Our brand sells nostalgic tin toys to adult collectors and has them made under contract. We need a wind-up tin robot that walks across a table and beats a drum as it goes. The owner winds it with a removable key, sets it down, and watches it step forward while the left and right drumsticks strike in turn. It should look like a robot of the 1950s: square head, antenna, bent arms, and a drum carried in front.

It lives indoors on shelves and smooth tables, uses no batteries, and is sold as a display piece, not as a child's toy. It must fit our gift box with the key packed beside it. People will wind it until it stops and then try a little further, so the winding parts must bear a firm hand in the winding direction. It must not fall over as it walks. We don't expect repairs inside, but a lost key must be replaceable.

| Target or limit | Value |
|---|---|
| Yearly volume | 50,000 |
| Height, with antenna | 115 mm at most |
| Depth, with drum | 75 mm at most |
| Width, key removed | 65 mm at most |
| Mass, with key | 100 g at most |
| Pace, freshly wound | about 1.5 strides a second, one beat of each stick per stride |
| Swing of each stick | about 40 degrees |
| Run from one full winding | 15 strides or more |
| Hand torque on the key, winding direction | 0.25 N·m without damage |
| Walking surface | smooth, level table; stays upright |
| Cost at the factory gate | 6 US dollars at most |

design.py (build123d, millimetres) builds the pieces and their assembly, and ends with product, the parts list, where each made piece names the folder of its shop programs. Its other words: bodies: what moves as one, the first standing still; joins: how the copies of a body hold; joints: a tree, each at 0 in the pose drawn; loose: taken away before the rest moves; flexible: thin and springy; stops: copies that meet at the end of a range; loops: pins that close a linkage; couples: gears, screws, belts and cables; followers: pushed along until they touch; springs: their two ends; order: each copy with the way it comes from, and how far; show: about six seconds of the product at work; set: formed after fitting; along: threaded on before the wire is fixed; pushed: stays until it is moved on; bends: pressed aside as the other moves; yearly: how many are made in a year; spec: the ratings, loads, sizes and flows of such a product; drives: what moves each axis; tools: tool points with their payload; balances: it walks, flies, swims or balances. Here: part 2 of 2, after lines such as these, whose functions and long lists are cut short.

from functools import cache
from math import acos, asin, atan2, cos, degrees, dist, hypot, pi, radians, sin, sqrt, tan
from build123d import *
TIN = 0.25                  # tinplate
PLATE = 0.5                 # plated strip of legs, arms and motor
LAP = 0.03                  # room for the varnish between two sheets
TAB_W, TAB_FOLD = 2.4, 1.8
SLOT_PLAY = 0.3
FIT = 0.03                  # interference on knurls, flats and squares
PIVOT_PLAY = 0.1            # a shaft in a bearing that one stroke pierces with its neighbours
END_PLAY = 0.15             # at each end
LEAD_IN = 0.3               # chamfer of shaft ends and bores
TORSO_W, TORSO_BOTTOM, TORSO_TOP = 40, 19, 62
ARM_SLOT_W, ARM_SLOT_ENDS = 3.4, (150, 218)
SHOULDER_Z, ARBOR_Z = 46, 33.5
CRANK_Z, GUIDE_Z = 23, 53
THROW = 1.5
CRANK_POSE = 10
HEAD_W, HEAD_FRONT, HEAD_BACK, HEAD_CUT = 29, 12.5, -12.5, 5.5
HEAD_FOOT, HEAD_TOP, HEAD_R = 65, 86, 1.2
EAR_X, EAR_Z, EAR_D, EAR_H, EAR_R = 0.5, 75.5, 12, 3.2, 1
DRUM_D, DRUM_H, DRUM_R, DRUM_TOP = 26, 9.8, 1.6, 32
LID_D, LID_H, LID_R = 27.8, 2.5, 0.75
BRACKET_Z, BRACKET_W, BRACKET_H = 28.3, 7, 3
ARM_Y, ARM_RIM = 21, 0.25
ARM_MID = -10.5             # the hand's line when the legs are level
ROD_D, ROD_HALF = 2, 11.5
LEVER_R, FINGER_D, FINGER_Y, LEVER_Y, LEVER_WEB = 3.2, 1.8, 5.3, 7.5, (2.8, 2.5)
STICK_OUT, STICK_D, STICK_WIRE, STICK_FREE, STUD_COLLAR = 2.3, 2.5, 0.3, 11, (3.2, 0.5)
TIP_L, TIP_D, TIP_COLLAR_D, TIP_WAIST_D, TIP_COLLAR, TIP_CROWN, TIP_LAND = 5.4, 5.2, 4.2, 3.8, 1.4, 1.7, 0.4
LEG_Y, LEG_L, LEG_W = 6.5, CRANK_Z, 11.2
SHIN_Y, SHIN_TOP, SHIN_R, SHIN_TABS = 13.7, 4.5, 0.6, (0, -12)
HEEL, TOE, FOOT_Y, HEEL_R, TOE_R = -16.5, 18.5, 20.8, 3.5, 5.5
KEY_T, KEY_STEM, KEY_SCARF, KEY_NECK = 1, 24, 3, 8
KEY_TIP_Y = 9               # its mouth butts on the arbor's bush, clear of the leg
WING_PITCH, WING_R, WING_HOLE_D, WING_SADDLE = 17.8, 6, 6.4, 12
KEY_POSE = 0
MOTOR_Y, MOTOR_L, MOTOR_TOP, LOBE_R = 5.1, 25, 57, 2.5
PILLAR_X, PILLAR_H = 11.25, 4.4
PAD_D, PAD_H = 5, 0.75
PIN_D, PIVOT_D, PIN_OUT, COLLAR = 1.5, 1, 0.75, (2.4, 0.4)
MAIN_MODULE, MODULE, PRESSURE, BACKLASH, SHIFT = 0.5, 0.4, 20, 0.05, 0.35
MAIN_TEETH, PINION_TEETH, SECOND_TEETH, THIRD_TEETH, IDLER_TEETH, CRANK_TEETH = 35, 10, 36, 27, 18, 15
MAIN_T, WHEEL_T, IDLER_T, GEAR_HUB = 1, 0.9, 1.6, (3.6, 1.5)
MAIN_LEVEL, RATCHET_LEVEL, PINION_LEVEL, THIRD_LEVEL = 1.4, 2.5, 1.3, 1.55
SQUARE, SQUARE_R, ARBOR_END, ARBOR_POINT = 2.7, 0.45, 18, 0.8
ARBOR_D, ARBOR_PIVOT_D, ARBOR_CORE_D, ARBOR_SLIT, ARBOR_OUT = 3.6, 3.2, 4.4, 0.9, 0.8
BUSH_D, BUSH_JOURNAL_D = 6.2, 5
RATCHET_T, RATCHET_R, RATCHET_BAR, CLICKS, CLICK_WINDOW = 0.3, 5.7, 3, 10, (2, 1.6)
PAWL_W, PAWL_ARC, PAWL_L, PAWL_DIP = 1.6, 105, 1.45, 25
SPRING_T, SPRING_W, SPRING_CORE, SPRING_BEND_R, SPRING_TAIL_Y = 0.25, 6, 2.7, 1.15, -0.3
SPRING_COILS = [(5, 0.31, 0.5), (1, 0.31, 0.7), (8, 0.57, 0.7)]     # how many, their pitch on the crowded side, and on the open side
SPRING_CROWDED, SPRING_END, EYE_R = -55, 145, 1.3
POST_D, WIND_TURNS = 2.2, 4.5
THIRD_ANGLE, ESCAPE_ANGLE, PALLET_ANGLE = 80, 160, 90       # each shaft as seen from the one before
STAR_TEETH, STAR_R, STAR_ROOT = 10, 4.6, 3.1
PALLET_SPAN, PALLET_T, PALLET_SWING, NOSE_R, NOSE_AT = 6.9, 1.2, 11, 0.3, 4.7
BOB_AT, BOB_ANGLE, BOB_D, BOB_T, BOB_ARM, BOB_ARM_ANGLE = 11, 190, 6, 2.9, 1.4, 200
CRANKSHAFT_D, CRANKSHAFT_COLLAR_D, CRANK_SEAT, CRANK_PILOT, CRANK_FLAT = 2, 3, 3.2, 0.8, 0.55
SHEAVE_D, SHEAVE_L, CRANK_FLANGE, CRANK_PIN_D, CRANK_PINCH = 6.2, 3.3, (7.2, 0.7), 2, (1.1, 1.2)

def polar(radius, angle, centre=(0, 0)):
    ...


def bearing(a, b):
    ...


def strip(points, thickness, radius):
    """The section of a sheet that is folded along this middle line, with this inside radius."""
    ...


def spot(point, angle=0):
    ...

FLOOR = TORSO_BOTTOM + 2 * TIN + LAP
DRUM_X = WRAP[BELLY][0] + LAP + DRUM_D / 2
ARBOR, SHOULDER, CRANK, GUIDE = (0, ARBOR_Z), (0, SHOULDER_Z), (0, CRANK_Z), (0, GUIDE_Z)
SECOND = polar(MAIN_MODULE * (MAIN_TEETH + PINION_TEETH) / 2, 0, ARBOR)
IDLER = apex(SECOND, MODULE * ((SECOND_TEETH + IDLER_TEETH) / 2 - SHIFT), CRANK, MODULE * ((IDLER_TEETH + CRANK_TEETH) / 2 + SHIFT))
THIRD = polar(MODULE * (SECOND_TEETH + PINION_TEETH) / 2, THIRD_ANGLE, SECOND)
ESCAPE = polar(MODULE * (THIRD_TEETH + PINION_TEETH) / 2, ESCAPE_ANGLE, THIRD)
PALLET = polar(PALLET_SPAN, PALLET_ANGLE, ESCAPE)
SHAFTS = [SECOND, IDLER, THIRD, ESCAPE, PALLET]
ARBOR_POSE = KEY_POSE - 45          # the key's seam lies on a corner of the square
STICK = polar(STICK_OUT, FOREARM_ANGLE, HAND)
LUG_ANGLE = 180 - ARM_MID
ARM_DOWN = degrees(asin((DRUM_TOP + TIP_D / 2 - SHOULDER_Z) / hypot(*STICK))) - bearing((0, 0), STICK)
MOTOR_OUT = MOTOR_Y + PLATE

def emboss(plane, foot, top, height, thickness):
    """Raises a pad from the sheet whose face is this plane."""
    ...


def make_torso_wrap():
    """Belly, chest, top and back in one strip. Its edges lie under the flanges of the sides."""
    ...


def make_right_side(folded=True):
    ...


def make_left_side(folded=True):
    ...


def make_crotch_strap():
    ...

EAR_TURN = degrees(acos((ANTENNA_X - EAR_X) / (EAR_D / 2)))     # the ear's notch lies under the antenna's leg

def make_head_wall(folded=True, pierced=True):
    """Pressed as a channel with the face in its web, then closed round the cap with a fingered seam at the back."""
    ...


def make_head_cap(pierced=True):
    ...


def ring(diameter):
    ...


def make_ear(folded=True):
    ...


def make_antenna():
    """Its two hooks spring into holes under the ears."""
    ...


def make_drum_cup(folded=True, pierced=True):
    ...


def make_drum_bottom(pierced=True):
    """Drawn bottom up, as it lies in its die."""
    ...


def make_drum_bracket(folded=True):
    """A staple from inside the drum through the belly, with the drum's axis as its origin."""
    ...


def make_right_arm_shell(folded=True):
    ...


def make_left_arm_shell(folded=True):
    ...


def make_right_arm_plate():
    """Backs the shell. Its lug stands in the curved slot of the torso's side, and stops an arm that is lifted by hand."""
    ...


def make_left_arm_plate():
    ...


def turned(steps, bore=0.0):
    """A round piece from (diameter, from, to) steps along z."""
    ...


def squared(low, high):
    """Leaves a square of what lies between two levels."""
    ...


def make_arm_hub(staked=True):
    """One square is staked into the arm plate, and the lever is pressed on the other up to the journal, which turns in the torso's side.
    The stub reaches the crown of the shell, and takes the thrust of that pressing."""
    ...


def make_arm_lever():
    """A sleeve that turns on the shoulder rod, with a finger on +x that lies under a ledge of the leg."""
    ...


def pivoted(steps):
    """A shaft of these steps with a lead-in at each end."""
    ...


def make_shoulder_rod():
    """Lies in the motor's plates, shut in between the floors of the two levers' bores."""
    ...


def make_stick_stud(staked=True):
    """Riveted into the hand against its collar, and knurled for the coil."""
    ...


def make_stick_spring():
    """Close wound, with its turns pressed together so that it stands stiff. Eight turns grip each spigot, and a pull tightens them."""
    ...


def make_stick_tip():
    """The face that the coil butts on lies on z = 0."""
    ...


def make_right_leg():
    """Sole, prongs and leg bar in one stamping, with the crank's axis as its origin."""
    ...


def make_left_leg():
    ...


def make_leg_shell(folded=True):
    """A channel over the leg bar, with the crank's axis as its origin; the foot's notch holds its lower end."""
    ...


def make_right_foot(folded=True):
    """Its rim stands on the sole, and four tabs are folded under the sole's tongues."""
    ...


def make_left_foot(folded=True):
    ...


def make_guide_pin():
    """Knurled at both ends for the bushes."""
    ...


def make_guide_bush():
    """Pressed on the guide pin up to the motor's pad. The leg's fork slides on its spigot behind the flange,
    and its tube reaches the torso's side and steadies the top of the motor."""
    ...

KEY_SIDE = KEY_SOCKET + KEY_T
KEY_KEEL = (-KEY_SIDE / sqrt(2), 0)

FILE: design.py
def make_key():
    """The stem is folded square about z, from its mouth at z = 0, with its seam in the corner on +x.
    The opposite corner runs on as a trough, and a wing is bent out from each of its walls."""
    ease, start = KEY_T * tan(pi / 8), KEY_STEM + KEY_T
    flank, shoulder = polar(KEY_SIDE, 45, KEY_KEEL), polar(KEY_SIDE - KEY_T + ease, 45, KEY_KEEL)
    root = shoulder[1] + 2 * ease
    lobe = (WING_PITCH / 2, KEY_STEM + KEY_NECK)
    saddle = (0, lobe[1] + sqrt((WING_SADDLE + WING_R) ** 2 - lobe[0] ** 2))
    top = saddle[1] - sqrt(WING_SADDLE ** 2 - root ** 2)
    stem = [flank, polar(KEY_SIDE - KEY_T / 2 - LAP, -45, flank)]
    neck = [polar(KEY_SIDE - KEY_T - PIVOT_PLAY, 45, KEY_KEEL)]
    trough = [shoulder, (shoulder[0], root)]
    with BuildPart() as key:
        for half, low, high in ((stem, 0, KEY_STEM), (neck, KEY_STEM, start), (trough, start, top)):
            with BuildSketch(Plane.XY.offset(low)):
                add(strip([*half[::-1], KEY_KEEL, *[(x, -y) for x, y in half]], KEY_T, KEY_T / 2))
            extrude(amount=high - low)
        for s in (-1, 1):       # the seam opens toward the wings
            with BuildSketch(Plane((0, s * flank[1], KEY_STEM), (1, -s, 0), (-s, -1, 0))):
                Polygon((KEY_T + ease, 0), (KEY_SIDE, -KEY_SCARF), (KEY_SIDE, 0), align=None)
            extrude(amount=(KEY_T + LAP) / 2, both=True, mode=Mode.SUBTRACT)
        with BuildSketch(Plane.YZ.offset(shoulder[0])):
            crest, armpit = polar(WING_R, bearing(lobe, saddle), lobe), polar(WING_R, -100, lobe)
            with BuildLine():
                Polyline((root, top), (root, start), (root + ease, start))
                RadiusArc((root + ease, start), armpit, WING_R)
                ThreePointArc(armpit, polar(WING_R, 0, lobe), crest)
                RadiusArc(crest, (root, top), WING_SADDLE)
            make_face()
            with Locations(lobe):
                Circle(WING_HOLE_D / 2, mode=Mode.SUBTRACT)
            mirror(about=Plane.YZ)
        extrude(amount=KEY_T / 2, both=True)
    return key.part


# ---------------------------------------------------------------- spring motor

def spring_reaches():
    """How far the run-down mainspring lies from the arbor at each half turn, on its open and its crowded side in turn.
    The crankshaft and the idler's shaft make it spread away from them."""
    reaches = [SPRING_CORE, SPRING_CORE]
    for count, *pitches in SPRING_COILS:
        for pitch in pitches * count:
            reaches.append(reaches[-2] + pitch)
    return reaches[1:]


SPRING_NEAR, SPRING_FAR = spring_reaches()[-2:]
POST = polar((SPRING_NEAR + SPRING_FAR) / 2 + EYE_R, SPRING_END, polar((SPRING_NEAR - SPRING_FAR) / 2, SPRING_CROWDED, ARBOR))
PILLARS = [(s * PILLAR_X, z) for s in (-1, 1) for z in (FLOOR + PILLAR_H / 2, MOTOR_TOP - PILLAR_H / 2)]
INSIDE = MOTOR_Y - END_PLAY
COLLAR_LEVEL = INSIDE - COLLAR[1]       # every wheel is pressed up to the collar of its shaft
SECOND_LEVEL, IDLER_LEVEL, STAR_LEVEL = (COLLAR_LEVEL - thickness for thickness in (WHEEL_T, IDLER_T, PALLET_T))


def motor_plate(journal, pivot, side):
    """A plate of the motor on that side, pierced for all shafts, with a pad that keeps the leg clear of it."""
    face = Plane((*GUIDE, side * MOTOR_OUT), (1, 0, 0), (0, 0, side))
    with BuildPart(mode=Mode.PRIVATE) as plate:
        with BuildSketch(Plane.XY.offset(side * MOTOR_Y)):
            with Locations((0, FLOOR)):
                RectangleRounded(MOTOR_L, MOTOR_TOP + PLATE - FLOOR, 1, align=(Align.CENTER, Align.MIN))
            with Locations(SECOND, THIRD):
                Circle(LOBE_R)
            for diameter, centres in ((journal, [ARBOR]), (pivot, SHAFTS), (PIN_D, [POST]), (CRANKSHAFT_D, [CRANK]), (ROD_D, [SHOULDER])):
                with Locations(*centres):
                    Circle((diameter + PIVOT_PLAY) / 2, mode=Mode.SUBTRACT)
            # Room for the finger of the arm's lever
            SlotArc(Edge.make_three_point_arc(*[polar(LEVER_R, a, SHOULDER) for a in (LUG_ANGLE + ARM_DOWN, 180, ARM_SLOT_ENDS[1])]), FINGER_D + 4 * PIVOT_PLAY, mode=Mode.SUBTRACT)
        extrude(amount=side * PLATE)
        emboss(face, ring(PAD_D + 2 * PAD_H), ring(PAD_D), PAD_H, PLATE)
        with Locations(GUIDE):
            Cylinder((PIN_D + PIVOT_PLAY) / 2, 4 * MOTOR_Y, mode=Mode.SUBTRACT)
    return plate.part


def make_motor_case(folded=True):
    """The right plate with four pillars bent from it. Their tabs close the cover, and the lower two hold the torso and its strap."""
    reach, under = TAB_FOLD + PLATE, TORSO_BOTTOM - LAP - PLATE / 2
    root, beyond = PILLAR_X - 3.5 * PLATE, -MOTOR_OUT - LAP - PLATE / 2
    with BuildPart() as case:
        add(motor_plate(BUSH_JOURNAL_D, PIN_D, 1))
        for x, z in PILLARS:
            s, level = (1 if x > 0 else -1), Plane.XZ.offset(-z)
            with Locations((s * MOTOR_L / 2, z, MOTOR_Y)):
                Box(2 * (MOTOR_L / 2 - root - PLATE), PILLAR_H + 2.4 * PLATE + (4 * PLATE if z > ARBOR_Z else 0), 4 * PLATE, mode=Mode.SUBTRACT)
            with BuildSketch(level):
                add(strip([(s * root, MOTOR_Y + PLATE / 2), (x, MOTOR_Y + PLATE / 2), (x, -MOTOR_Y)], PLATE, PLATE))
            extrude(amount=PILLAR_H / 2, both=True)
            with BuildSketch(level):
                add(strip([(x, 0), (x, beyond), (x - s * reach, beyond)] if folded else [(x, 0), (x, beyond - reach + PLATE / 2)], PLATE, PLATE / 2))
            extrude(amount=TAB_W / 2, both=True)
            if z < ARBOR_Z:
                with BuildSketch():
                    add(strip([(x, z), (x, under), (x + s * (reach + PLATE), under)] if folded else [(x, z), (x, under - reach - PLATE / 2)], PLATE, PLATE / 2))
                extrude(amount=TAB_W / 2, both=True)
    return case.part


def make_motor_cover():
    with BuildPart() as cover:
        add(motor_plate(ARBOR_PIVOT_D, PIVOT_D, -1))
        with Locations(*PILLARS):
            Box(PLATE + SLOT_PLAY, TAB_W + PIVOT_PLAY, 4 * MOTOR_Y, mode=Mode.SUBTRACT)
    return cover.part


def teeth(count, shift, bore, module=MODULE):
    """An involute spur wheel with round roots, and a tooth on +x."""
    pitch = module * count / 2
    base, root, tip = pitch * cos(radians(PRESSURE)), pitch - module * (1.35 - shift), pitch + module * min(1.1 + shift, 1.2)
    involute = lambda r: tan(acos(base / r)) - acos(base / r)
    half = lambda r: degrees((module * (pi / 2 + 2 * shift * tan(radians(PRESSURE))) - BACKLASH) / (2 * pitch) + involute(pitch) - involute(r))
    flank = [base, base + (tip - base) / 3, tip]
    with BuildLine(mode=Mode.PRIVATE) as tooth:
        for way in (-1, 1):
            ThreePointArc(*[polar(r, way * half(r)) for r in flank])
        Line(polar(tip, -half(tip)), polar(tip, half(tip)))
        ThreePointArc(polar(base, half(base)), polar(root, 180 / count), polar(base, 360 / count - half(base)))
    with BuildSketch(mode=Mode.PRIVATE) as wheel:
        make_face([edge.rotate(Axis.Z, 360 * k / count) for k in range(count) for edge in tooth.edges()])
        Circle(bore / 2, mode=Mode.SUBTRACT)
    return wheel.sketch


def make_main_wheel():
    """Free on the arbor; the ratchet drives it by a ring of windows."""
    with BuildPart() as wheel:
        with BuildSketch():
            add(teeth(MAIN_TEETH, -SHIFT, ARBOR_D + PIVOT_PLAY, MAIN_MODULE))
            with PolarLocations(RATCHET_R, CLICKS):
                RectangleRounded(*CLICK_WINDOW, 0.25, mode=Mode.SUBTRACT)
        extrude(amount=MAIN_T)
    return wheel.part


def make_ratchet():
    """A bar on the arbor's square, with a curved, sprung pawl at each end. They push the wheel anticlockwise, and click when the key winds."""
    knee = (CLICK_WINDOW[1] / 2 - 3 * LAP - PAWL_L * cos(radians(PAWL_DIP)), RATCHET_T / 2)
    root = knee[0] - 2 * RATCHET_T
    outer, inner = (hypot(RATCHET_R + s * PAWL_W / 2, root) for s in (1, -1))
    with BuildPart() as ratchet:
        with BuildSketch():
            with PolarLocations(0, 2):
                Polygon((0, root), polar(3 * outer, -PAWL_ARC), (2 * outer, -2 * outer), (2 * outer, root), align=None)
            Circle(inner, mode=Mode.SUBTRACT)
            Circle(BUSH_D / 2)
            Rectangle(3 * outer, RATCHET_BAR, rotation=-PAWL_ARC)
            Circle(outer, mode=Mode.INTERSECT)
            RectangleRounded(SQUARE + PIVOT_PLAY, SQUARE + PIVOT_PLAY, SQUARE_R, mode=Mode.SUBTRACT)
        extrude(amount=RATCHET_T)
        with BuildSketch(Plane.YZ.offset(RATCHET_R), Plane((-RATCHET_R, 0, 0), (0, -1, 0), (-1, 0, 0))):
            add(strip([(root, knee[1]), knee, polar(PAWL_L, -PAWL_DIP, knee)], RATCHET_T, 4 * RATCHET_T))
        extrude(amount=PAWL_W / 2, both=True)
    return ratchet.part


ARBOR_STEPS = [(ARBOR_PIVOT_D, -MOTOR_Y - ARBOR_OUT, -INSIDE), (ARBOR_CORE_D, -INSIDE, MAIN_LEVEL), (ARBOR_D, MAIN_LEVEL, ARBOR_END)]
SPRING_LEVEL = -MOTOR_Y + PIVOT_PLAY
ARBOR_SLIT_END = SPRING_LEVEL + SPRING_W + PIVOT_PLAY


def make_arbor():
    """A core of eighteen strip thicknesses, slit for the spring's tail; then the main wheel's seat, and the square for ratchet, bush and key."""
    with BuildPart() as arbor:
        add(turned(ARBOR_STEPS))
        chamfer(arbor.faces().sort_by(Axis.Z)[0].edges(), LEAD_IN)
        chamfer(arbor.faces().sort_by(Axis.Z)[-1].edges(), ARBOR_POINT)
        squared(RATCHET_LEVEL, ARBOR_END)
        with BuildSketch(Plane.XY.offset(ARBOR_SLIT_END)):
            Rectangle(2 * ARBOR_D, ARBOR_SLIT)
        extrude(amount=-2 * MOTOR_Y, mode=Mode.SUBTRACT)
    return arbor.part


def make_arbor_bush():
    """Pressed on the square, it holds the ratchet on its shoulder. Its journal runs on through the leg's window, and stops the key outside the leg."""
    with BuildPart() as bush:
        add(turned([(BUSH_D, RATCHET_LEVEL + RATCHET_T, INSIDE), (BUSH_JOURNAL_D, INSIDE, KEY_TIP_Y)]))
        chamfer(bush.faces().sort_by(Axis.Z)[-1].edges(), LEAD_IN)
        with BuildSketch():
            RectangleRounded(SQUARE - FIT, SQUARE - FIT, SQUARE_R - FIT / 2)
        extrude(amount=ARBOR_END, mode=Mode.SUBTRACT)
    return bush.part


SPRING_START = (-ARBOR_CORE_D / 2, SPRING_TAIL_Y)


def spring_path():
    """The mainspring run down, from its tail in the arbor's slit to its eye: the tail's length, then (radius, degrees) of each arc."""
    first, reaches = degrees(asin((SPRING_BEND_R + SPRING_TAIL_Y) / (SPRING_CORE - SPRING_BEND_R))), spring_reaches()
    arcs = [(SPRING_BEND_R, 90 + first), (SPRING_CORE, 180 + SPRING_CROWDED - first - ARBOR_POSE), *[((a + b) / 2, 180) for a, b in zip(reaches, reaches[1:])]]
    return (SPRING_CORE - SPRING_BEND_R) * cos(radians(first)) - SPRING_START[0], arcs[:-1] + [(arcs[-1][0], SPRING_END - SPRING_CROWDED), (EYE_R, -270)]


def make_mainspring():
    """Hardened and tempered strip with its inner end annealed. The eye stays hard, as it takes the key's pull once the coils are tight.
    The outer coils are wound wider apart, so that all share the winding:
    the spring is solid after 4.5 turns, at 1430 N/mm2 at most, and the strip springs back from 1440."""
    tail, arcs = spring_path()
    with BuildPart() as spring:
        with BuildSketch():
            with BuildLine():
                run = Line(SPRING_START, polar(tail, 0, SPRING_START))
                for radius, angle in arcs:
                    run = JernArc(run @ 1, run % 1, radius, angle)
            trace(line_width=SPRING_T)
        extrude(amount=SPRING_W, dir=(0, 0, 1))
    return spring.part


PIN_END = MOTOR_Y + PIN_OUT
CRANK_LEVEL = MOTOR_OUT + END_PLAY
CRANK_END = CRANK_LEVEL + CRANK_SEAT
POST_STEPS = [(PIN_D, -PIN_END, -MOTOR_Y), (POST_D, -MOTOR_Y, MOTOR_Y), (PIN_D, MOTOR_Y, PIN_END)]
SHAFT_STEPS = [(PIVOT_D, -PIN_END, -INSIDE), (PIN_D, -INSIDE, COLLAR_LEVEL), (COLLAR[0], COLLAR_LEVEL, INSIDE), (PIN_D, INSIDE, PIN_END)]
CRANKSHAFT_STEPS = [(CRANKSHAFT_D, -CRANK_END, COLLAR_LEVEL), (CRANKSHAFT_COLLAR_D, COLLAR_LEVEL, INSIDE), (CRANKSHAFT_D, INSIDE, CRANK_END)]


def make_spring_post():
    return pivoted(POST_STEPS)


def make_wheel_shaft():
    """Knurled for its wheel. The collar and the shoulder of the far pivot set its end play."""
    return pivoted(SHAFT_STEPS)


def make_crankshaft():
    """Knurled for the pinion. A flat on each end, opposite the other, clocks the cranks half a turn apart."""
    with BuildPart() as shaft:
        add(pivoted(CRANKSHAFT_STEPS))
        for side in (-1, 1):
            with BuildSketch(Plane.XY.offset(side * (CRANK_LEVEL + CRANK_PILOT))):
                with Locations((-side * (CRANK_FLAT + CRANKSHAFT_D / 2), 0)):
                    Rectangle(CRANKSHAFT_D, CRANKSHAFT_D)
            extrude(amount=side * CRANK_SEAT, mode=Mode.SUBTRACT)
    return shaft.part


GEAR_BORE = PIN_D - FIT
LOOSE_BORE = PIN_D + PIVOT_PLAY     # a small plastic pinion stands clear of the knurl; the hub or wheel beside it takes the press fit


def lead_in(piece, end=-1):
    """Chamfers a pressed-on piece's bore where the shaft enters."""
    chamfer(piece.faces().sort_by(Axis.Z)[end].inner_wires()[0].edges(), LEAD_IN)


def layer(outline, low, high):
    extrude(Plane.XY.offset(low) * outline, amount=high - low, dir=(0, 0, 1))


def make_second_wheel():
    """Die-cast, as its pinion takes the whole force of the spring."""
    with BuildPart() as cluster:
        layer(teeth(SECOND_TEETH, -SHIFT, GEAR_BORE), SECOND_LEVEL, COLLAR_LEVEL)
        layer(teeth(PINION_TEETH, SHIFT, GEAR_BORE, MAIN_MODULE), PINION_LEVEL, SECOND_LEVEL)
        lead_in(cluster)
    return cluster.part


def make_third_wheel():
    """Speeds the escape wheel up, so that a small pallet can hold the pace."""
    with BuildPart() as cluster:
        layer(teeth(THIRD_TEETH, -SHIFT, GEAR_BORE), THIRD_LEVEL, THIRD_LEVEL + WHEEL_T)
        layer(teeth(PINION_TEETH, SHIFT, LOOSE_BORE), THIRD_LEVEL + WHEEL_T, COLLAR_LEVEL)
        add(turned([(GEAR_HUB[0], THIRD_LEVEL - GEAR_HUB[1], THIRD_LEVEL), (GEAR_HUB[0] / 2, THIRD_LEVEL, THIRD_LEVEL + WHEEL_T + LEAD_IN)], GEAR_BORE))
        with Locations((0, 0, THIRD_LEVEL + WHEEL_T + LEAD_IN / 2)):
            Cone(GEAR_BORE / 2, LOOSE_BORE / 2, LEAD_IN, mode=Mode.SUBTRACT)
    return cluster.part


def make_idler():
    """Turns the crank the way that walks the toy forward."""
    with BuildPart() as idler:
        layer(teeth(IDLER_TEETH, 0, GEAR_BORE), IDLER_LEVEL, COLLAR_LEVEL)
        lead_in(idler)
    return idler.part


def make_crank_pinion():
    with BuildPart() as pinion:
        layer(teeth(CRANK_TEETH, SHIFT, CRANKSHAFT_D - FIT), IDLER_LEVEL, COLLAR_LEVEL)
        lead_in(pinion)
    return pinion.part


def star():
    with BuildSketch(mode=Mode.PRIVATE) as wheel:
        Polygon(*[polar(STAR_ROOT if k % 2 else STAR_R + 0.2, 180 * k / STAR_TEETH) for k in range(2 * STAR_TEETH)], align=None)
        fillet(wheel.vertices(), 0.25)
        Circle(GEAR_BORE / 2, mode=Mode.SUBTRACT)
    return wheel.sketch


def make_escape_wheel():
    with BuildPart() as wheel:
        layer(star(), STAR_LEVEL, COLLAR_LEVEL)
        layer(teeth(PINION_TEETH, SHIFT, LOOSE_BORE), PINION_LEVEL, STAR_LEVEL)
        lead_in(wheel)
    return wheel.part


def make_pallet():
    """An anchor over two and a half teeth of the star wheel. Its arm passes between guide pin and shoulder rod, and the bob's inertia sets the pace."""
    centre, nose = (0, -PALLET_SPAN), 2.5 * 180 / STAR_TEETH
    half = [polar(STAR_R + 0.9, 90 - nose + 13, centre), polar(NOSE_AT - 2 * NOSE_R, 90 - nose, centre), polar(STAR_R + 1.2, 90 - nose - 12, centre), polar(STAR_R + 2.6, 90 - nose - 2, centre)]
    with BuildPart() as pallet:
        with BuildSketch(Plane.XY.offset(STAR_LEVEL)) as anchor:
            Polygon((0, STAR_R + 0.3 - PALLET_SPAN), *half, (0, 2.4), *[(-x, y) for x, y in half[::-1]], align=None)
            fillet(anchor.vertices(), NOSE_R)
            Rectangle(BOB_AT - BOB_ARM, BOB_ARM, rotation=BOB_ARM_ANGLE, align=(Align.MIN, Align.CENTER))
        extrude(amount=PALLET_T)
        with BuildSketch(Plane.XY.offset(COLLAR_LEVEL)):
            Circle(GEAR_HUB[0] / 2)
            with Locations(polar(BOB_AT, BOB_ANGLE)):
                Circle(BOB_D / 2)
        extrude(amount=-BOB_T)
        Cylinder(GEAR_BORE / 2, 2 * MOTOR_Y, mode=Mode.SUBTRACT)
        lead_in(pallet)
    return pallet.part


def make_crank(pinched=True):
    """An eccentric for the leg bar, about the throw's axis; the shaft's end butts on the floor of its bore.
    Its pin passes the leg shell, and the end is pinched flat from the sides, which puts no load on the shaft."""
    sheave, shell = CRANK_LEVEL + CRANK_FLANGE[1], SHIN_Y + END_PLAY
    thick, long = CRANK_PINCH
    with BuildPart() as crank:
        add(turned([(CRANK_FLANGE[0], CRANK_LEVEL, sheave), (SHEAVE_D, sheave, sheave + SHEAVE_L), (CRANK_PIN_D, sheave + SHEAVE_L, shell + (0 if pinched else long))]))
        chamfer(crank.faces().filter_by(Plane.XY).sort_by(Axis.Z)[2].outer_wire().edges(), LEAD_IN)
        if pinched:
            with BuildSketch(Plane.XY.offset(shell)):
                SlotCenterToCenter(pi * (CRANK_PIN_D ** 2 - thick ** 2) / 4 / thick, thick)
            extrude(amount=long)
        with BuildSketch(Plane.XY.offset(CRANK_LEVEL)):
            with Locations((-THROW, 0)):
                Circle((CRANKSHAFT_D - FIT) / 2)
        extrude(amount=CRANK_SEAT, mode=Mode.SUBTRACT)
        lead_in(crank, 0)
        with BuildSketch(Plane.XY.offset(CRANK_END)):       # the flat
            with Locations((-THROW - CRANK_FLAT, 0)):
                Rectangle(CRANKSHAFT_D / 2 - CRANK_FLAT, CRANKSHAFT_D, align=(Align.MAX, Align.CENTER))
        extrude(amount=CRANK_PILOT + LEAD_IN - CRANK_SEAT)
    return crank.part


# ---------------------------------------------------------------- pose

def leg_place(crank_angle):
    """A leg hangs on its crank and points at the guide pin."""
    pin = polar(THROW, crank_angle, CRANK)
    return spot(pin, bearing(pin, GUIDE) - 90)


def arm_angle(crank_angle):
    """A leg on its way down presses the lever's finger with its ledge, and lifts the arm. The arm falls back by its weight until its stick lies on the drum."""
    pin = polar(THROW, crank_angle, CRANK)
    tilt = bearing(pin, GUIDE) - 90
    drop = dist(pin, SHOULDER) * cos(radians(bearing(pin, SHOULDER) - 90 - tilt)) - (SHOULDER_Z - CRANK_Z)
    return max(ARM_DOWN, ARM_MID + tilt + degrees(asin(drop / LEVER_R)))


def meshed(centre, count, other, other_count, other_angle):
    """The angle at which a wheel's teeth lie in the gaps of the other."""
    line = bearing(other, centre)
    return line + 180 + 180 / count + (line - other_angle) * other_count / count


ARM_UP = 27                 # lifted by hand, the lug meets the end of the torso's slot
RIGHT_CRANK, LEFT_CRANK = -CRANK_POSE, 180 - CRANK_POSE
SECOND_POSE = meshed(SECOND, PINION_TEETH, ARBOR, MAIN_TEETH, ARBOR_POSE)
IDLER_POSE = meshed(IDLER, IDLER_TEETH, SECOND, SECOND_TEETH, SECOND_POSE)
PINION_POSE = meshed(CRANK, CRANK_TEETH, IDLER, IDLER_TEETH, IDLER_POSE)
THIRD_POSE = meshed(THIRD, PINION_TEETH, SECOND, SECOND_TEETH, SECOND_POSE)
ESCAPE_POSE = meshed(ESCAPE, PINION_TEETH, THIRD, THIRD_TEETH, THIRD_POSE)
PALLET_POSE = 1

RIGHT_HEEL, LEFT_TOE = (tuple((leg_place(angle) * Pos(x, -LEG_L)).position)[:2] for angle, x in ((RIGHT_CRANK, HEEL), (LEFT_CRANK, TOE)))
SIDE = Pos(HEEL, 0, 0) * Rot(90, 0, 0) * spot(RIGHT_HEEL, bearing(RIGHT_HEEL, LEFT_TOE)).inverse()
UPRIGHT = SIDE * Rot(-90, 0, 0)
RIGHT_LEG, LEFT_LEG = SIDE * leg_place(RIGHT_CRANK), SIDE * leg_place(LEFT_CRANK)
RIGHT_ARM, LEFT_ARM = SIDE * spot(SHOULDER, arm_angle(RIGHT_CRANK)), SIDE * spot(SHOULDER, arm_angle(LEFT_CRANK))
WOUND = SIDE * spot(ARBOR, ARBOR_POSE)
OVER = Rot(180, 0, 0)

if __name__ == "__main__":
    ear, hub, stick, tip, shin = make_ear(), make_arm_hub(), make_stick_spring(), make_stick_tip(), make_leg_shell()
    shaft, crank, lever, stud, bush = make_wheel_shaft(), make_crank(), make_arm_lever(), make_stick_stud(), make_guide_bush()
    on_sole = Pos(0, PLATE + LAP - LEG_L, 0) * Rot(-90, 0, 0)
    assembly = Compound(children=[
        SIDE * make_torso_wrap(),  # Torso wrap-1
        SIDE * Pos(0, 0, TORSO_W / 2) * make_right_side(),  # Right side-1
        SIDE * Pos(0, 0, -TORSO_W / 2) * make_left_side(),  # Left side-1
        UPRIGHT * Pos(0, 0, TORSO_BOTTOM) * make_crotch_strap(),  # Crotch strap-1
        UPRIGHT * make_head_wall(),  # Head wall-1
        UPRIGHT * Pos(0, 0, HEAD_TOP) * make_head_cap(),  # Head cap-1
        SIDE * spot((EAR_X, EAR_Z), EAR_TURN) * Pos(0, 0, HEAD_W / 2 + LAP) * ear,  # Ear-1
        SIDE * spot((EAR_X, EAR_Z), EAR_TURN) * OVER * Pos(0, 0, HEAD_W / 2 + LAP) * ear,  # Ear-2
        UPRIGHT * make_antenna(),  # Antenna-1
        UPRIGHT * Pos(DRUM_X, 0, DRUM_TOP - DRUM_H) * make_drum_cup(),  # Drum cup-1
        UPRIGHT * Pos(DRUM_X, 0, DRUM_TOP - DRUM_H - LAP - TIN + LID_H) * OVER * make_drum_bottom(),  # Drum bottom-1
        UPRIGHT * Pos(DRUM_X, 0, BRACKET_Z) * make_drum_bracket(),  # Drum bracket-1
        SIDE * make_motor_case(),  # Motor case-1
        SIDE * make_motor_cover(),  # Motor cover-1
        SIDE * spot(POST) * make_spring_post(),  # Spring post-1
        SIDE * spot(GUIDE) * make_guide_pin(),  # Guide pin-1
        SIDE * spot(GUIDE) * bush,  # Guide bush-1
        SIDE * spot(GUIDE) * OVER * bush,  # Guide bush-2
        SIDE * spot(SHOULDER) * make_shoulder_rod(),  # Shoulder rod-1
        WOUND * Pos(0, 0, SPRING_LEVEL) * make_mainspring(),  # Mainspring-1
        WOUND * make_arbor(),  # Arbor-1
        WOUND * make_arbor_bush(),  # Arbor bush-1
        WOUND * Pos(0, 0, RATCHET_LEVEL) * make_ratchet(),  # Ratchet-1
        WOUND * Pos(0, 0, MAIN_LEVEL + LAP) * make_main_wheel(),  # Main wheel-1
        SIDE * spot(ARBOR, KEY_POSE) * Pos(0, 0, KEY_TIP_Y) * make_key(),  # Key-1
        *[SIDE * spot(centre) * shaft for centre in SHAFTS],  # Wheel shaft
        SIDE * spot(SECOND, SECOND_POSE) * make_second_wheel(),  # Second wheel-1
        SIDE * spot(IDLER, IDLER_POSE) * make_idler(),  # Idler-1
        SIDE * spot(THIRD, THIRD_POSE) * make_third_wheel(),  # Third wheel-1
        SIDE * spot(ESCAPE, ESCAPE_POSE) * make_escape_wheel(),  # Escape wheel-1
        SIDE * spot(PALLET, PALLET_ANGLE - 90 + PALLET_POSE) * make_pallet(),  # Pallet-1
        SIDE * spot(CRANK) * make_crankshaft(),  # Crankshaft-1
        SIDE * spot(CRANK, PINION_POSE) * make_crank_pinion(),  # Crank pinion-1
        SIDE * spot(CRANK, RIGHT_CRANK) * Pos(THROW, 0, 0) * crank,  # Crank-1
        SIDE * spot(CRANK, LEFT_CRANK) * Pos(THROW, 0, 0) * OVER * crank,  # Crank-2
        RIGHT_LEG * make_right_leg(),  # Right leg-1
        LEFT_LEG * make_left_leg(),  # Left leg-1
        RIGHT_LEG * shin,  # Leg shell-1
        LEFT_LEG * Rot(0, 180, 0) * shin,  # Leg shell-2
        RIGHT_LEG * on_sole * make_right_foot(True),  # Right foot-1
        LEFT_LEG * on_sole * make_left_foot(),  # Left foot-1
        RIGHT_ARM * Pos(0, 0, ARM_Y) * make_right_arm_plate(),  # Right arm plate-1
        LEFT_ARM * Pos(0, 0, -ARM_Y) * make_left_arm_plate(),  # Left arm plate-1
        RIGHT_ARM * Pos(0, 0, ARM_Y + PLATE + LAP) * make_right_arm_shell(True),  # Right arm shell-1
        LEFT_ARM * Pos(0, 0, -ARM_Y - PLATE - LAP) * make_left_arm_shell(),  # Left arm shell-1
        RIGHT_ARM * Rot(0, 0, LUG_ANGLE) * Pos(0, 0, ARM_Y) * hub,  # Arm hub-1
        LEFT_ARM * Rot(0, 0, LUG_ANGLE) * OVER * Pos(0, 0, ARM_Y) * hub,  # Arm hub-2
        RIGHT_ARM * Rot(0, 0, LUG_ANGLE) * lever,  # Arm lever-1
        LEFT_ARM * Rot(0, 0, LUG_ANGLE) * OVER * lever,  # Arm lever-2
        RIGHT_ARM * spot(STICK) * Pos(0, 0, ARM_Y) * stud,  # Stick stud-1
        LEFT_ARM * spot(STICK) * OVER * Pos(0, 0, ARM_Y) * stud,  # Stick stud-2
        RIGHT_ARM * spot(STICK) * Pos(0, 0, ARM_Y - STICK_FREE) * stick,  # Stick spring-1
        LEFT_ARM * spot(STICK) * OVER * Pos(0, 0, ARM_Y - STICK_FREE) * stick,  # Stick spring-2
        RIGHT_ARM * spot(STICK) * OVER * Pos(0, 0, STICK_FREE - ARM_Y) * tip,  # Stick tip-1
        LEFT_ARM * spot(STICK) * Pos(0, 0, STICK_FREE - ARM_Y) * tip,  # Stick tip-2
    ])

BLUE, RED, YELLOW, ORANGE = "#1c82c4 paint", "#d0242b paint", "#cfbb1e paint", "#e59a2b paint"
SHEET, HEADING = "steel DC01", "cold-heading steel C10C"        # tinplate is soft DC01 under a coat of tin
PIECES = {
    **dict.fromkeys(["Torso wrap", "Right side", "Left side", "Crotch strap", "Head wall", "Leg shell", "Right arm shell", "Left arm shell"], (SHEET, BLUE)),
    **dict.fromkeys(["Ear", "Drum cup", "Drum bottom"], (SHEET, RED)),
    **dict.fromkeys(["Right foot", "Left foot"], (SHEET, YELLOW)),
    **dict.fromkeys(["Right leg", "Left leg", "Right arm plate", "Left arm plate"], (SHEET, "#b9a75c zinc steel")),
    **dict.fromkeys(["Motor case", "Motor cover", "Drum bracket", "Main wheel"], (SHEET, "zinc steel")),
    "Key": ("steel HC340LA", "zinc steel"),     # soft sheet would twist at the neck
    **dict.fromkeys(["Arbor", "Wheel shaft", "Crankshaft", "Spring post", "Guide pin", "Shoulder rod", "Stick stud"], (HEADING, "zinc steel")),
    **dict.fromkeys(["Third wheel", "Crank pinion", "Arbor bush", "Guide bush"], ("acetal (POM)", "white plastic")),
    **dict.fromkeys(["Idler", "Escape wheel"], ("PA6", "#e8e0c8 plastic")),
    **dict.fromkeys(["Second wheel", "Pallet", "Crank", "Arm lever"], ("zinc", "zinc")),
    **dict.fromkeys(["Mainspring", "Ratchet"], ("spring steel", "blackened steel")),
    "Antenna": ("stainless spring steel 301", "stainless steel"),
    "Stick spring": ("stainless steel 304", "stainless steel"),     # drawn to spring temper
    "Head cap": (SHEET, ORANGE), "Arm hub": ("brass C260", "brass"), "Stick tip": ("brass C360", "brass"),
}
SET = ["Right side", "Left side", "Head wall", "Ear", "Drum cup", "Drum bracket", "Right arm shell", "Left arm shell", "Arm hub", "Stick stud",
       "Leg shell", "Right foot", "Left foot", "Motor case", "Crank"]
SPRINGY = ["Mainspring", "Ratchet", "Antenna", "Stick spring"]


def at(frame, point, across=0):
    return list((frame * Pos(*point, across)).position)


def way(frame, x, y, z):
    return list((frame * Pos(x, y, z)).position - frame.position)


def hinge(name, on, moves, point, **more):
    return {"name": name, "type": "hinge", "on": on, "moves": moves, "at": point, "axis": RIGHT, **more}


def put(copy, coming, travel):
    return {"put": [copy], "from": coming, "travel": travel}


def geared(name, coming, shaft, *wheels):
    return {"group": name, "steps": [{"put": [shaft]}, *[put(wheel, coming, 18) for wheel in wheels]]}


RIGHT, LEFT = [0, -1, 0], [0, 1, 0]
UP, DOWN, AHEAD = way(SIDE, 0, 1, 0), way(SIDE, 0, -1, 0), way(SIDE, 1, 0, 0)
# side, its number, the way out, and the places of its leg and arm
LIMBS = [("Right", 1, RIGHT, LEFT, RIGHT_LEG, RIGHT_ARM), ("Left", 2, LEFT, RIGHT, LEFT_LEG, LEFT_ARM)]
ARM_RANGE = {side: [ARM_DOWN - arm_angle(crank), ARM_UP - arm_angle(crank)] for side, crank in (("Right", RIGHT_CRANK), ("Left", LEFT_CRANK))}
WHEELS = ["Second wheel", "Idler", "Third wheel", "Escape wheel", "Pallet"]       # in the order of their shafts
STEP_UP = MAIN_TEETH / PINION_TEETH * SECOND_TEETH / CRANK_TEETH
SPRING_L = spring_path()[0] + sum(radius * radians(abs(angle)) for radius, angle in spring_path()[1])
SPRING_TORQUE = 206000 * SPRING_W * SPRING_T ** 3 / 12 * 2 * pi * WIND_TURNS / SPRING_L        # N mm, fully wound
CRANK_TORQUE = 0.66 * SPRING_TORQUE / STEP_UP / 1000    # N m, after the friction of coils, pivots and three meshes

product = {
    "name": "Wind-up tin drummer robot",
    "yearly": 50000,
    "pieces": {name: {"folder": name.lower().replace(" ", "_"), "material": material, "finish": finish,
                      **({"set": True} if name in SET else {}), **({"flexible": True} if name in SPRINGY else {})}
               for name, (material, finish) in PIECES.items()},
    "bodies": {
        "torso": ["Torso wrap-1"],
        "main wheel": ["Main wheel-1"],
        "arbor": ["Arbor-1", "Arbor bush-1", "Ratchet-1"],
        "key": ["Key-1"],
        **{wheel.lower(): [f"Wheel shaft-{n}", f"{wheel}-1"] for n, wheel in enumerate(WHEELS, 1)},
        "crankshaft": ["Crankshaft-1", "Crank pinion-1", "Crank-1", "Crank-2"],
        **{f"{side.lower()} leg": [f"{side} leg-1", f"Leg shell-{n}", f"{side} foot-1"] for side, n, *_ in LIMBS},
        **{f"{side.lower()} arm": [f"{side} arm plate-1", f"{side} arm shell-1", *[f"{piece}-{n}" for piece in ("Arm hub", "Arm lever", "Stick stud", "Stick spring", "Stick tip")]] for side, n, *_ in LIMBS},
    },
    # Only the hubs and studs are staked; every other "stake" is a tab, folded through its slot or over an edge
    "joins": [
        *[[tabbed, "Torso wrap-1", "stake"] for tabbed in ("Right side-1", "Left side-1", "Head wall-1", "Drum bracket-1", "Motor case-1")],
        ["Motor case-1", "Crotch strap-1", "stake"], ["Motor case-1", "Motor cover-1", "stake"],
        ["Head wall-1", "Head cap-1", "stake"], ["Ear-1", "Head wall-1", "stake"], ["Ear-2", "Head wall-1", "stake"], ["Antenna-1", "Head wall-1", "snap"],
        ["Drum cup-1", "Drum bottom-1", "stake"], ["Drum bracket-1", "Drum cup-1", "stake"],
        *[[f"Wheel shaft-{n}", f"{wheel}-1", "press"] for n, wheel in enumerate(WHEELS, 1)],
        *[["Crankshaft-1", piece, "press"] for piece in ("Crank pinion-1", "Crank-1", "Crank-2")], ["Arbor-1", "Arbor bush-1", "press"],
        *[join for side, n, *_ in LIMBS for join in (
            [f"Leg shell-{n}", f"{side} leg-1", "stake"], [f"{side} foot-1", f"{side} leg-1", "stake"], ["Guide pin-1", f"Guide bush-{n}", "press"],
            [f"{side} arm shell-1", f"{side} arm plate-1", "stake"], [f"Arm hub-{n}", f"{side} arm plate-1", "stake"], [f"Arm hub-{n}", f"Arm lever-{n}", "press"],
            [f"Stick stud-{n}", f"{side} arm plate-1", "stake"], [f"Stick stud-{n}", f"Stick spring-{n}", "press"], [f"Stick tip-{n}", f"Stick spring-{n}", "press"])],
    ],
    "joints": [
        hinge("main wheel", "torso", "main wheel", at(SIDE, ARBOR)),
        # It turns clockwise only, and four and a half turns wind it fully
        hinge("wind", "main wheel", "arbor", at(SIDE, ARBOR), holds_by=["Ratchet-1", "Main wheel-1"]),
        {"name": "key", "type": "slide", "on": "arbor", "moves": "key", "at": at(SIDE, ARBOR, KEY_TIP_Y), "axis": RIGHT, "range": [0, 25], "loose": True},
        hinge("second wheel", "torso", "second wheel", at(SIDE, SECOND)),
        hinge("idler", "torso", "idler", at(SIDE, IDLER)),
        hinge("crank", "torso", "crankshaft", at(SIDE, CRANK)),
        hinge("third wheel", "torso", "third wheel", at(SIDE, THIRD)),
        hinge("escape wheel", "torso", "escape wheel", at(SIDE, ESCAPE)),
        hinge("pallet", "torso", "pallet", at(SIDE, PALLET), range=[-PALLET_SWING - PALLET_POSE, PALLET_SWING - PALLET_POSE]),
        *[joint for side, n, out, _, leg, arm in LIMBS for joint in (
            hinge(f"{side.lower()} hip", "crankshaft", f"{side.lower()} leg", at(leg, (0, 0), -out[1] * LEG_Y)),
            hinge(f"{side.lower()} shoulder", "torso", f"{side.lower()} arm", at(arm, (0, 0), -out[1] * ARM_Y), range=ARM_RANGE[side]))],
    ],
    "stops": [{"joint": f"{side.lower()} shoulder", "at": end, "between": pair} for side, n, *_ in LIMBS
              for end, pair in zip(ARM_RANGE[side], ([f"Stick tip-{n}", "Drum cup-1"], [f"{side} arm plate-1", f"{side} side-1"]))],
    "tools": [{"on": f"Stick tip-{n}", "at": at(arm, STICK, -out[1] * (ARM_Y - STICK_FREE - TIP_L + TIP_CROWN)), "payload_kg": 0} for _, n, out, _, _, arm in LIMBS],
    # The crank gets 6.3 N mm fully wound, 4.2 at three turns and 3.5 at two and a half; legs and arms ask for 2.8 at most, and 0.8 on average.
    # The pallet holds it to 1.5 turns a second, under half the rate at which the toy rocks sideways, and less as the spring runs down:
    # one winding gives 21 strides or more in about 20 seconds.
    "drives": [{"joint": "crank", "by": ["Motor case-1", "Main wheel-1"], "rated": round(CRANK_TORQUE * 3 / WIND_TURNS, 4), "peak": round(CRANK_TORQUE, 4), "speed": 540}],
    # Power runs from the main wheel to the crank; those meshes are listed from the crank, whose turn is one stride
    "couples": [
        {"follows": "idler", "drive": "crank", "ratio": -CRANK_TEETH / IDLER_TEETH, "between": ["Idler-1", "Crank pinion-1"]},
        {"follows": "second wheel", "drive": "idler", "ratio": -IDLER_TEETH / SECOND_TEETH, "between": ["Second wheel-1", "Idler-1"]},
        {"follows": "main wheel", "drive": "second wheel", "ratio": -PINION_TEETH / MAIN_TEETH, "between": ["Main wheel-1", "Second wheel-1"]},
        {"follows": "third wheel", "drive": "second wheel", "ratio": -SECOND_TEETH / PINION_TEETH, "between": ["Third wheel-1", "Second wheel-1"]},
        {"follows": "escape wheel", "drive": "third wheel", "ratio": -THIRD_TEETH / PINION_TEETH, "between": ["Escape wheel-1", "Third wheel-1"]},
    ],
    "loops": [{"type": "slot", "between": [f"{side.lower()} leg", "torso"], "at": at(SIDE, GUIDE, -out[1] * (LEG_Y + PLATE / 2)), "axis": RIGHT, "along": way(leg, 0, 1, 0)}
              for side, _, out, _, leg, _ in LIMBS],
    # The pallet rocks on past each push, by its inertia; an arm is lifted by its leg and falls on the drum by its weight
    "followers": [
        {"joint": "pallet", "between": ["Pallet-1", "Escape wheel-1"], "pushed": True},
        *[{"joint": f"{side.lower()} shoulder", "between": [f"Arm lever-{n}", f"{side} leg-1"], "toward": -1} for side, n, *_ in LIMBS],
    ],
    "bends": [["Ratchet-1", "Main wheel-1"]],
    "springs": [{"copy": "Mainspring-1", "from": ["torso", at(SIDE, POST, SPRING_LEVEL + SPRING_W / 2)], "to": ["arbor", at(SIDE, ARBOR, SPRING_LEVEL + SPRING_W / 2)]}],
    "order": [
        {"put": ["Torso wrap-1"]},
        {"group": "head", "steps": [{"put": ["Head wall-1"]}, put("Head cap-1", UP, 8), put("Antenna-1", UP, 25), put("Ear-1", RIGHT, 8), put("Ear-2", LEFT, 8)]},
        put("@head", UP, 10),
        # The bracket is clinched against an anvil inside the open drum, which is closed afterwards
        put("Drum cup-1", AHEAD, 10), {"put": ["Drum bracket-1"], "path": [way(SIDE, 8, 0, 0), way(SIDE, 0, -12, 0)]}, put("Drum bottom-1", DOWN, 8),
        geared("arbor", RIGHT, "Arbor-1", "Main wheel-1", "Ratchet-1", "Arbor bush-1"),
        *[geared(wheel.lower(), LEFT, f"Wheel shaft-{n}", f"{wheel}-1") for n, wheel in enumerate(WHEELS, 1)],
        geared("crankshaft", LEFT, "Crankshaft-1", "Crank pinion-1"),
        *[{"group": f"{side.lower()} leg", "steps": [{"put": [f"{side} leg-1"]}, put(f"Leg shell-{n}", out, 20), {"put": [f"{side} foot-1"], "path": [way(leg, 0, 3, 0), way(leg, 0, 0, -20 * out[1])]}]}
          for side, n, out, _, leg, arm in LIMBS],
        {"group": "motor", "steps": [
            {"put": ["Motor case-1"]},
            *[put(f"@{name}", LEFT, 15) for name in ("crankshaft", "idler", "second wheel", "escape wheel", "pallet", "third wheel")],
            put("@arbor", LEFT, 28), put("Spring post-1", LEFT, 15), put("Mainspring-1", LEFT, 10), put("Motor cover-1", LEFT, 8),
            put("Crank-1", RIGHT, 8), put("Crank-2", LEFT, 8), put("@right leg", RIGHT, 30), put("@left leg", LEFT, 30),
            put("Guide pin-1", LEFT, 20), put("Guide bush-1", RIGHT, 8), put("Guide bush-2", LEFT, 8)]},
        {"put": ["@motor"], "path": [way(SIDE, 0, 3.5, 0), way(SIDE, -1, 0, 0), way(SIDE, 0, 0, 50)]},
        {"put": ["Crotch strap-1"], "path": [way(SIDE, 0, -4, 0), way(SIDE, -40, 0, 0)]},
        put("Shoulder rod-1", LEFT, 35),
        # Each arm is closed in a die and hung in its side, before the side goes on
        *[step for side, n, out, inward, *_ in LIMBS for step in (
            {"group": f"{side.lower()} side", "steps": [
                {"put": [f"{side} arm plate-1"]}, put(f"Arm hub-{n}", inward, 10), put(f"Stick stud-{n}", inward, 6), put(f"{side} arm shell-1", out, 10),
                put(f"Stick spring-{n}", inward, 6), put(f"Stick tip-{n}", inward, 6), put(f"{side} side-1", inward, 20), put(f"Arm lever-{n}", inward, 8)]},
            put(f"@{side.lower()} side", out, 20))],
        put("Key-1", RIGHT, 25),
    ],
    "show": [{"move": {"wind": -1440}, "seconds": 3}, {"move": {"crank": -1440}, "seconds": 3, "steady": True}],
    "balances": True,
    "spec": {"size": [65, None, 100], "grams": 78, "loads": [{"joint": "wind", "newton_metres": 0.25}],
             "work": [{"drive": "crank", "by": "spring", "out": f"{side.lower()} shoulder", "travel": 40} for side, *_ in LIMBS]},
}
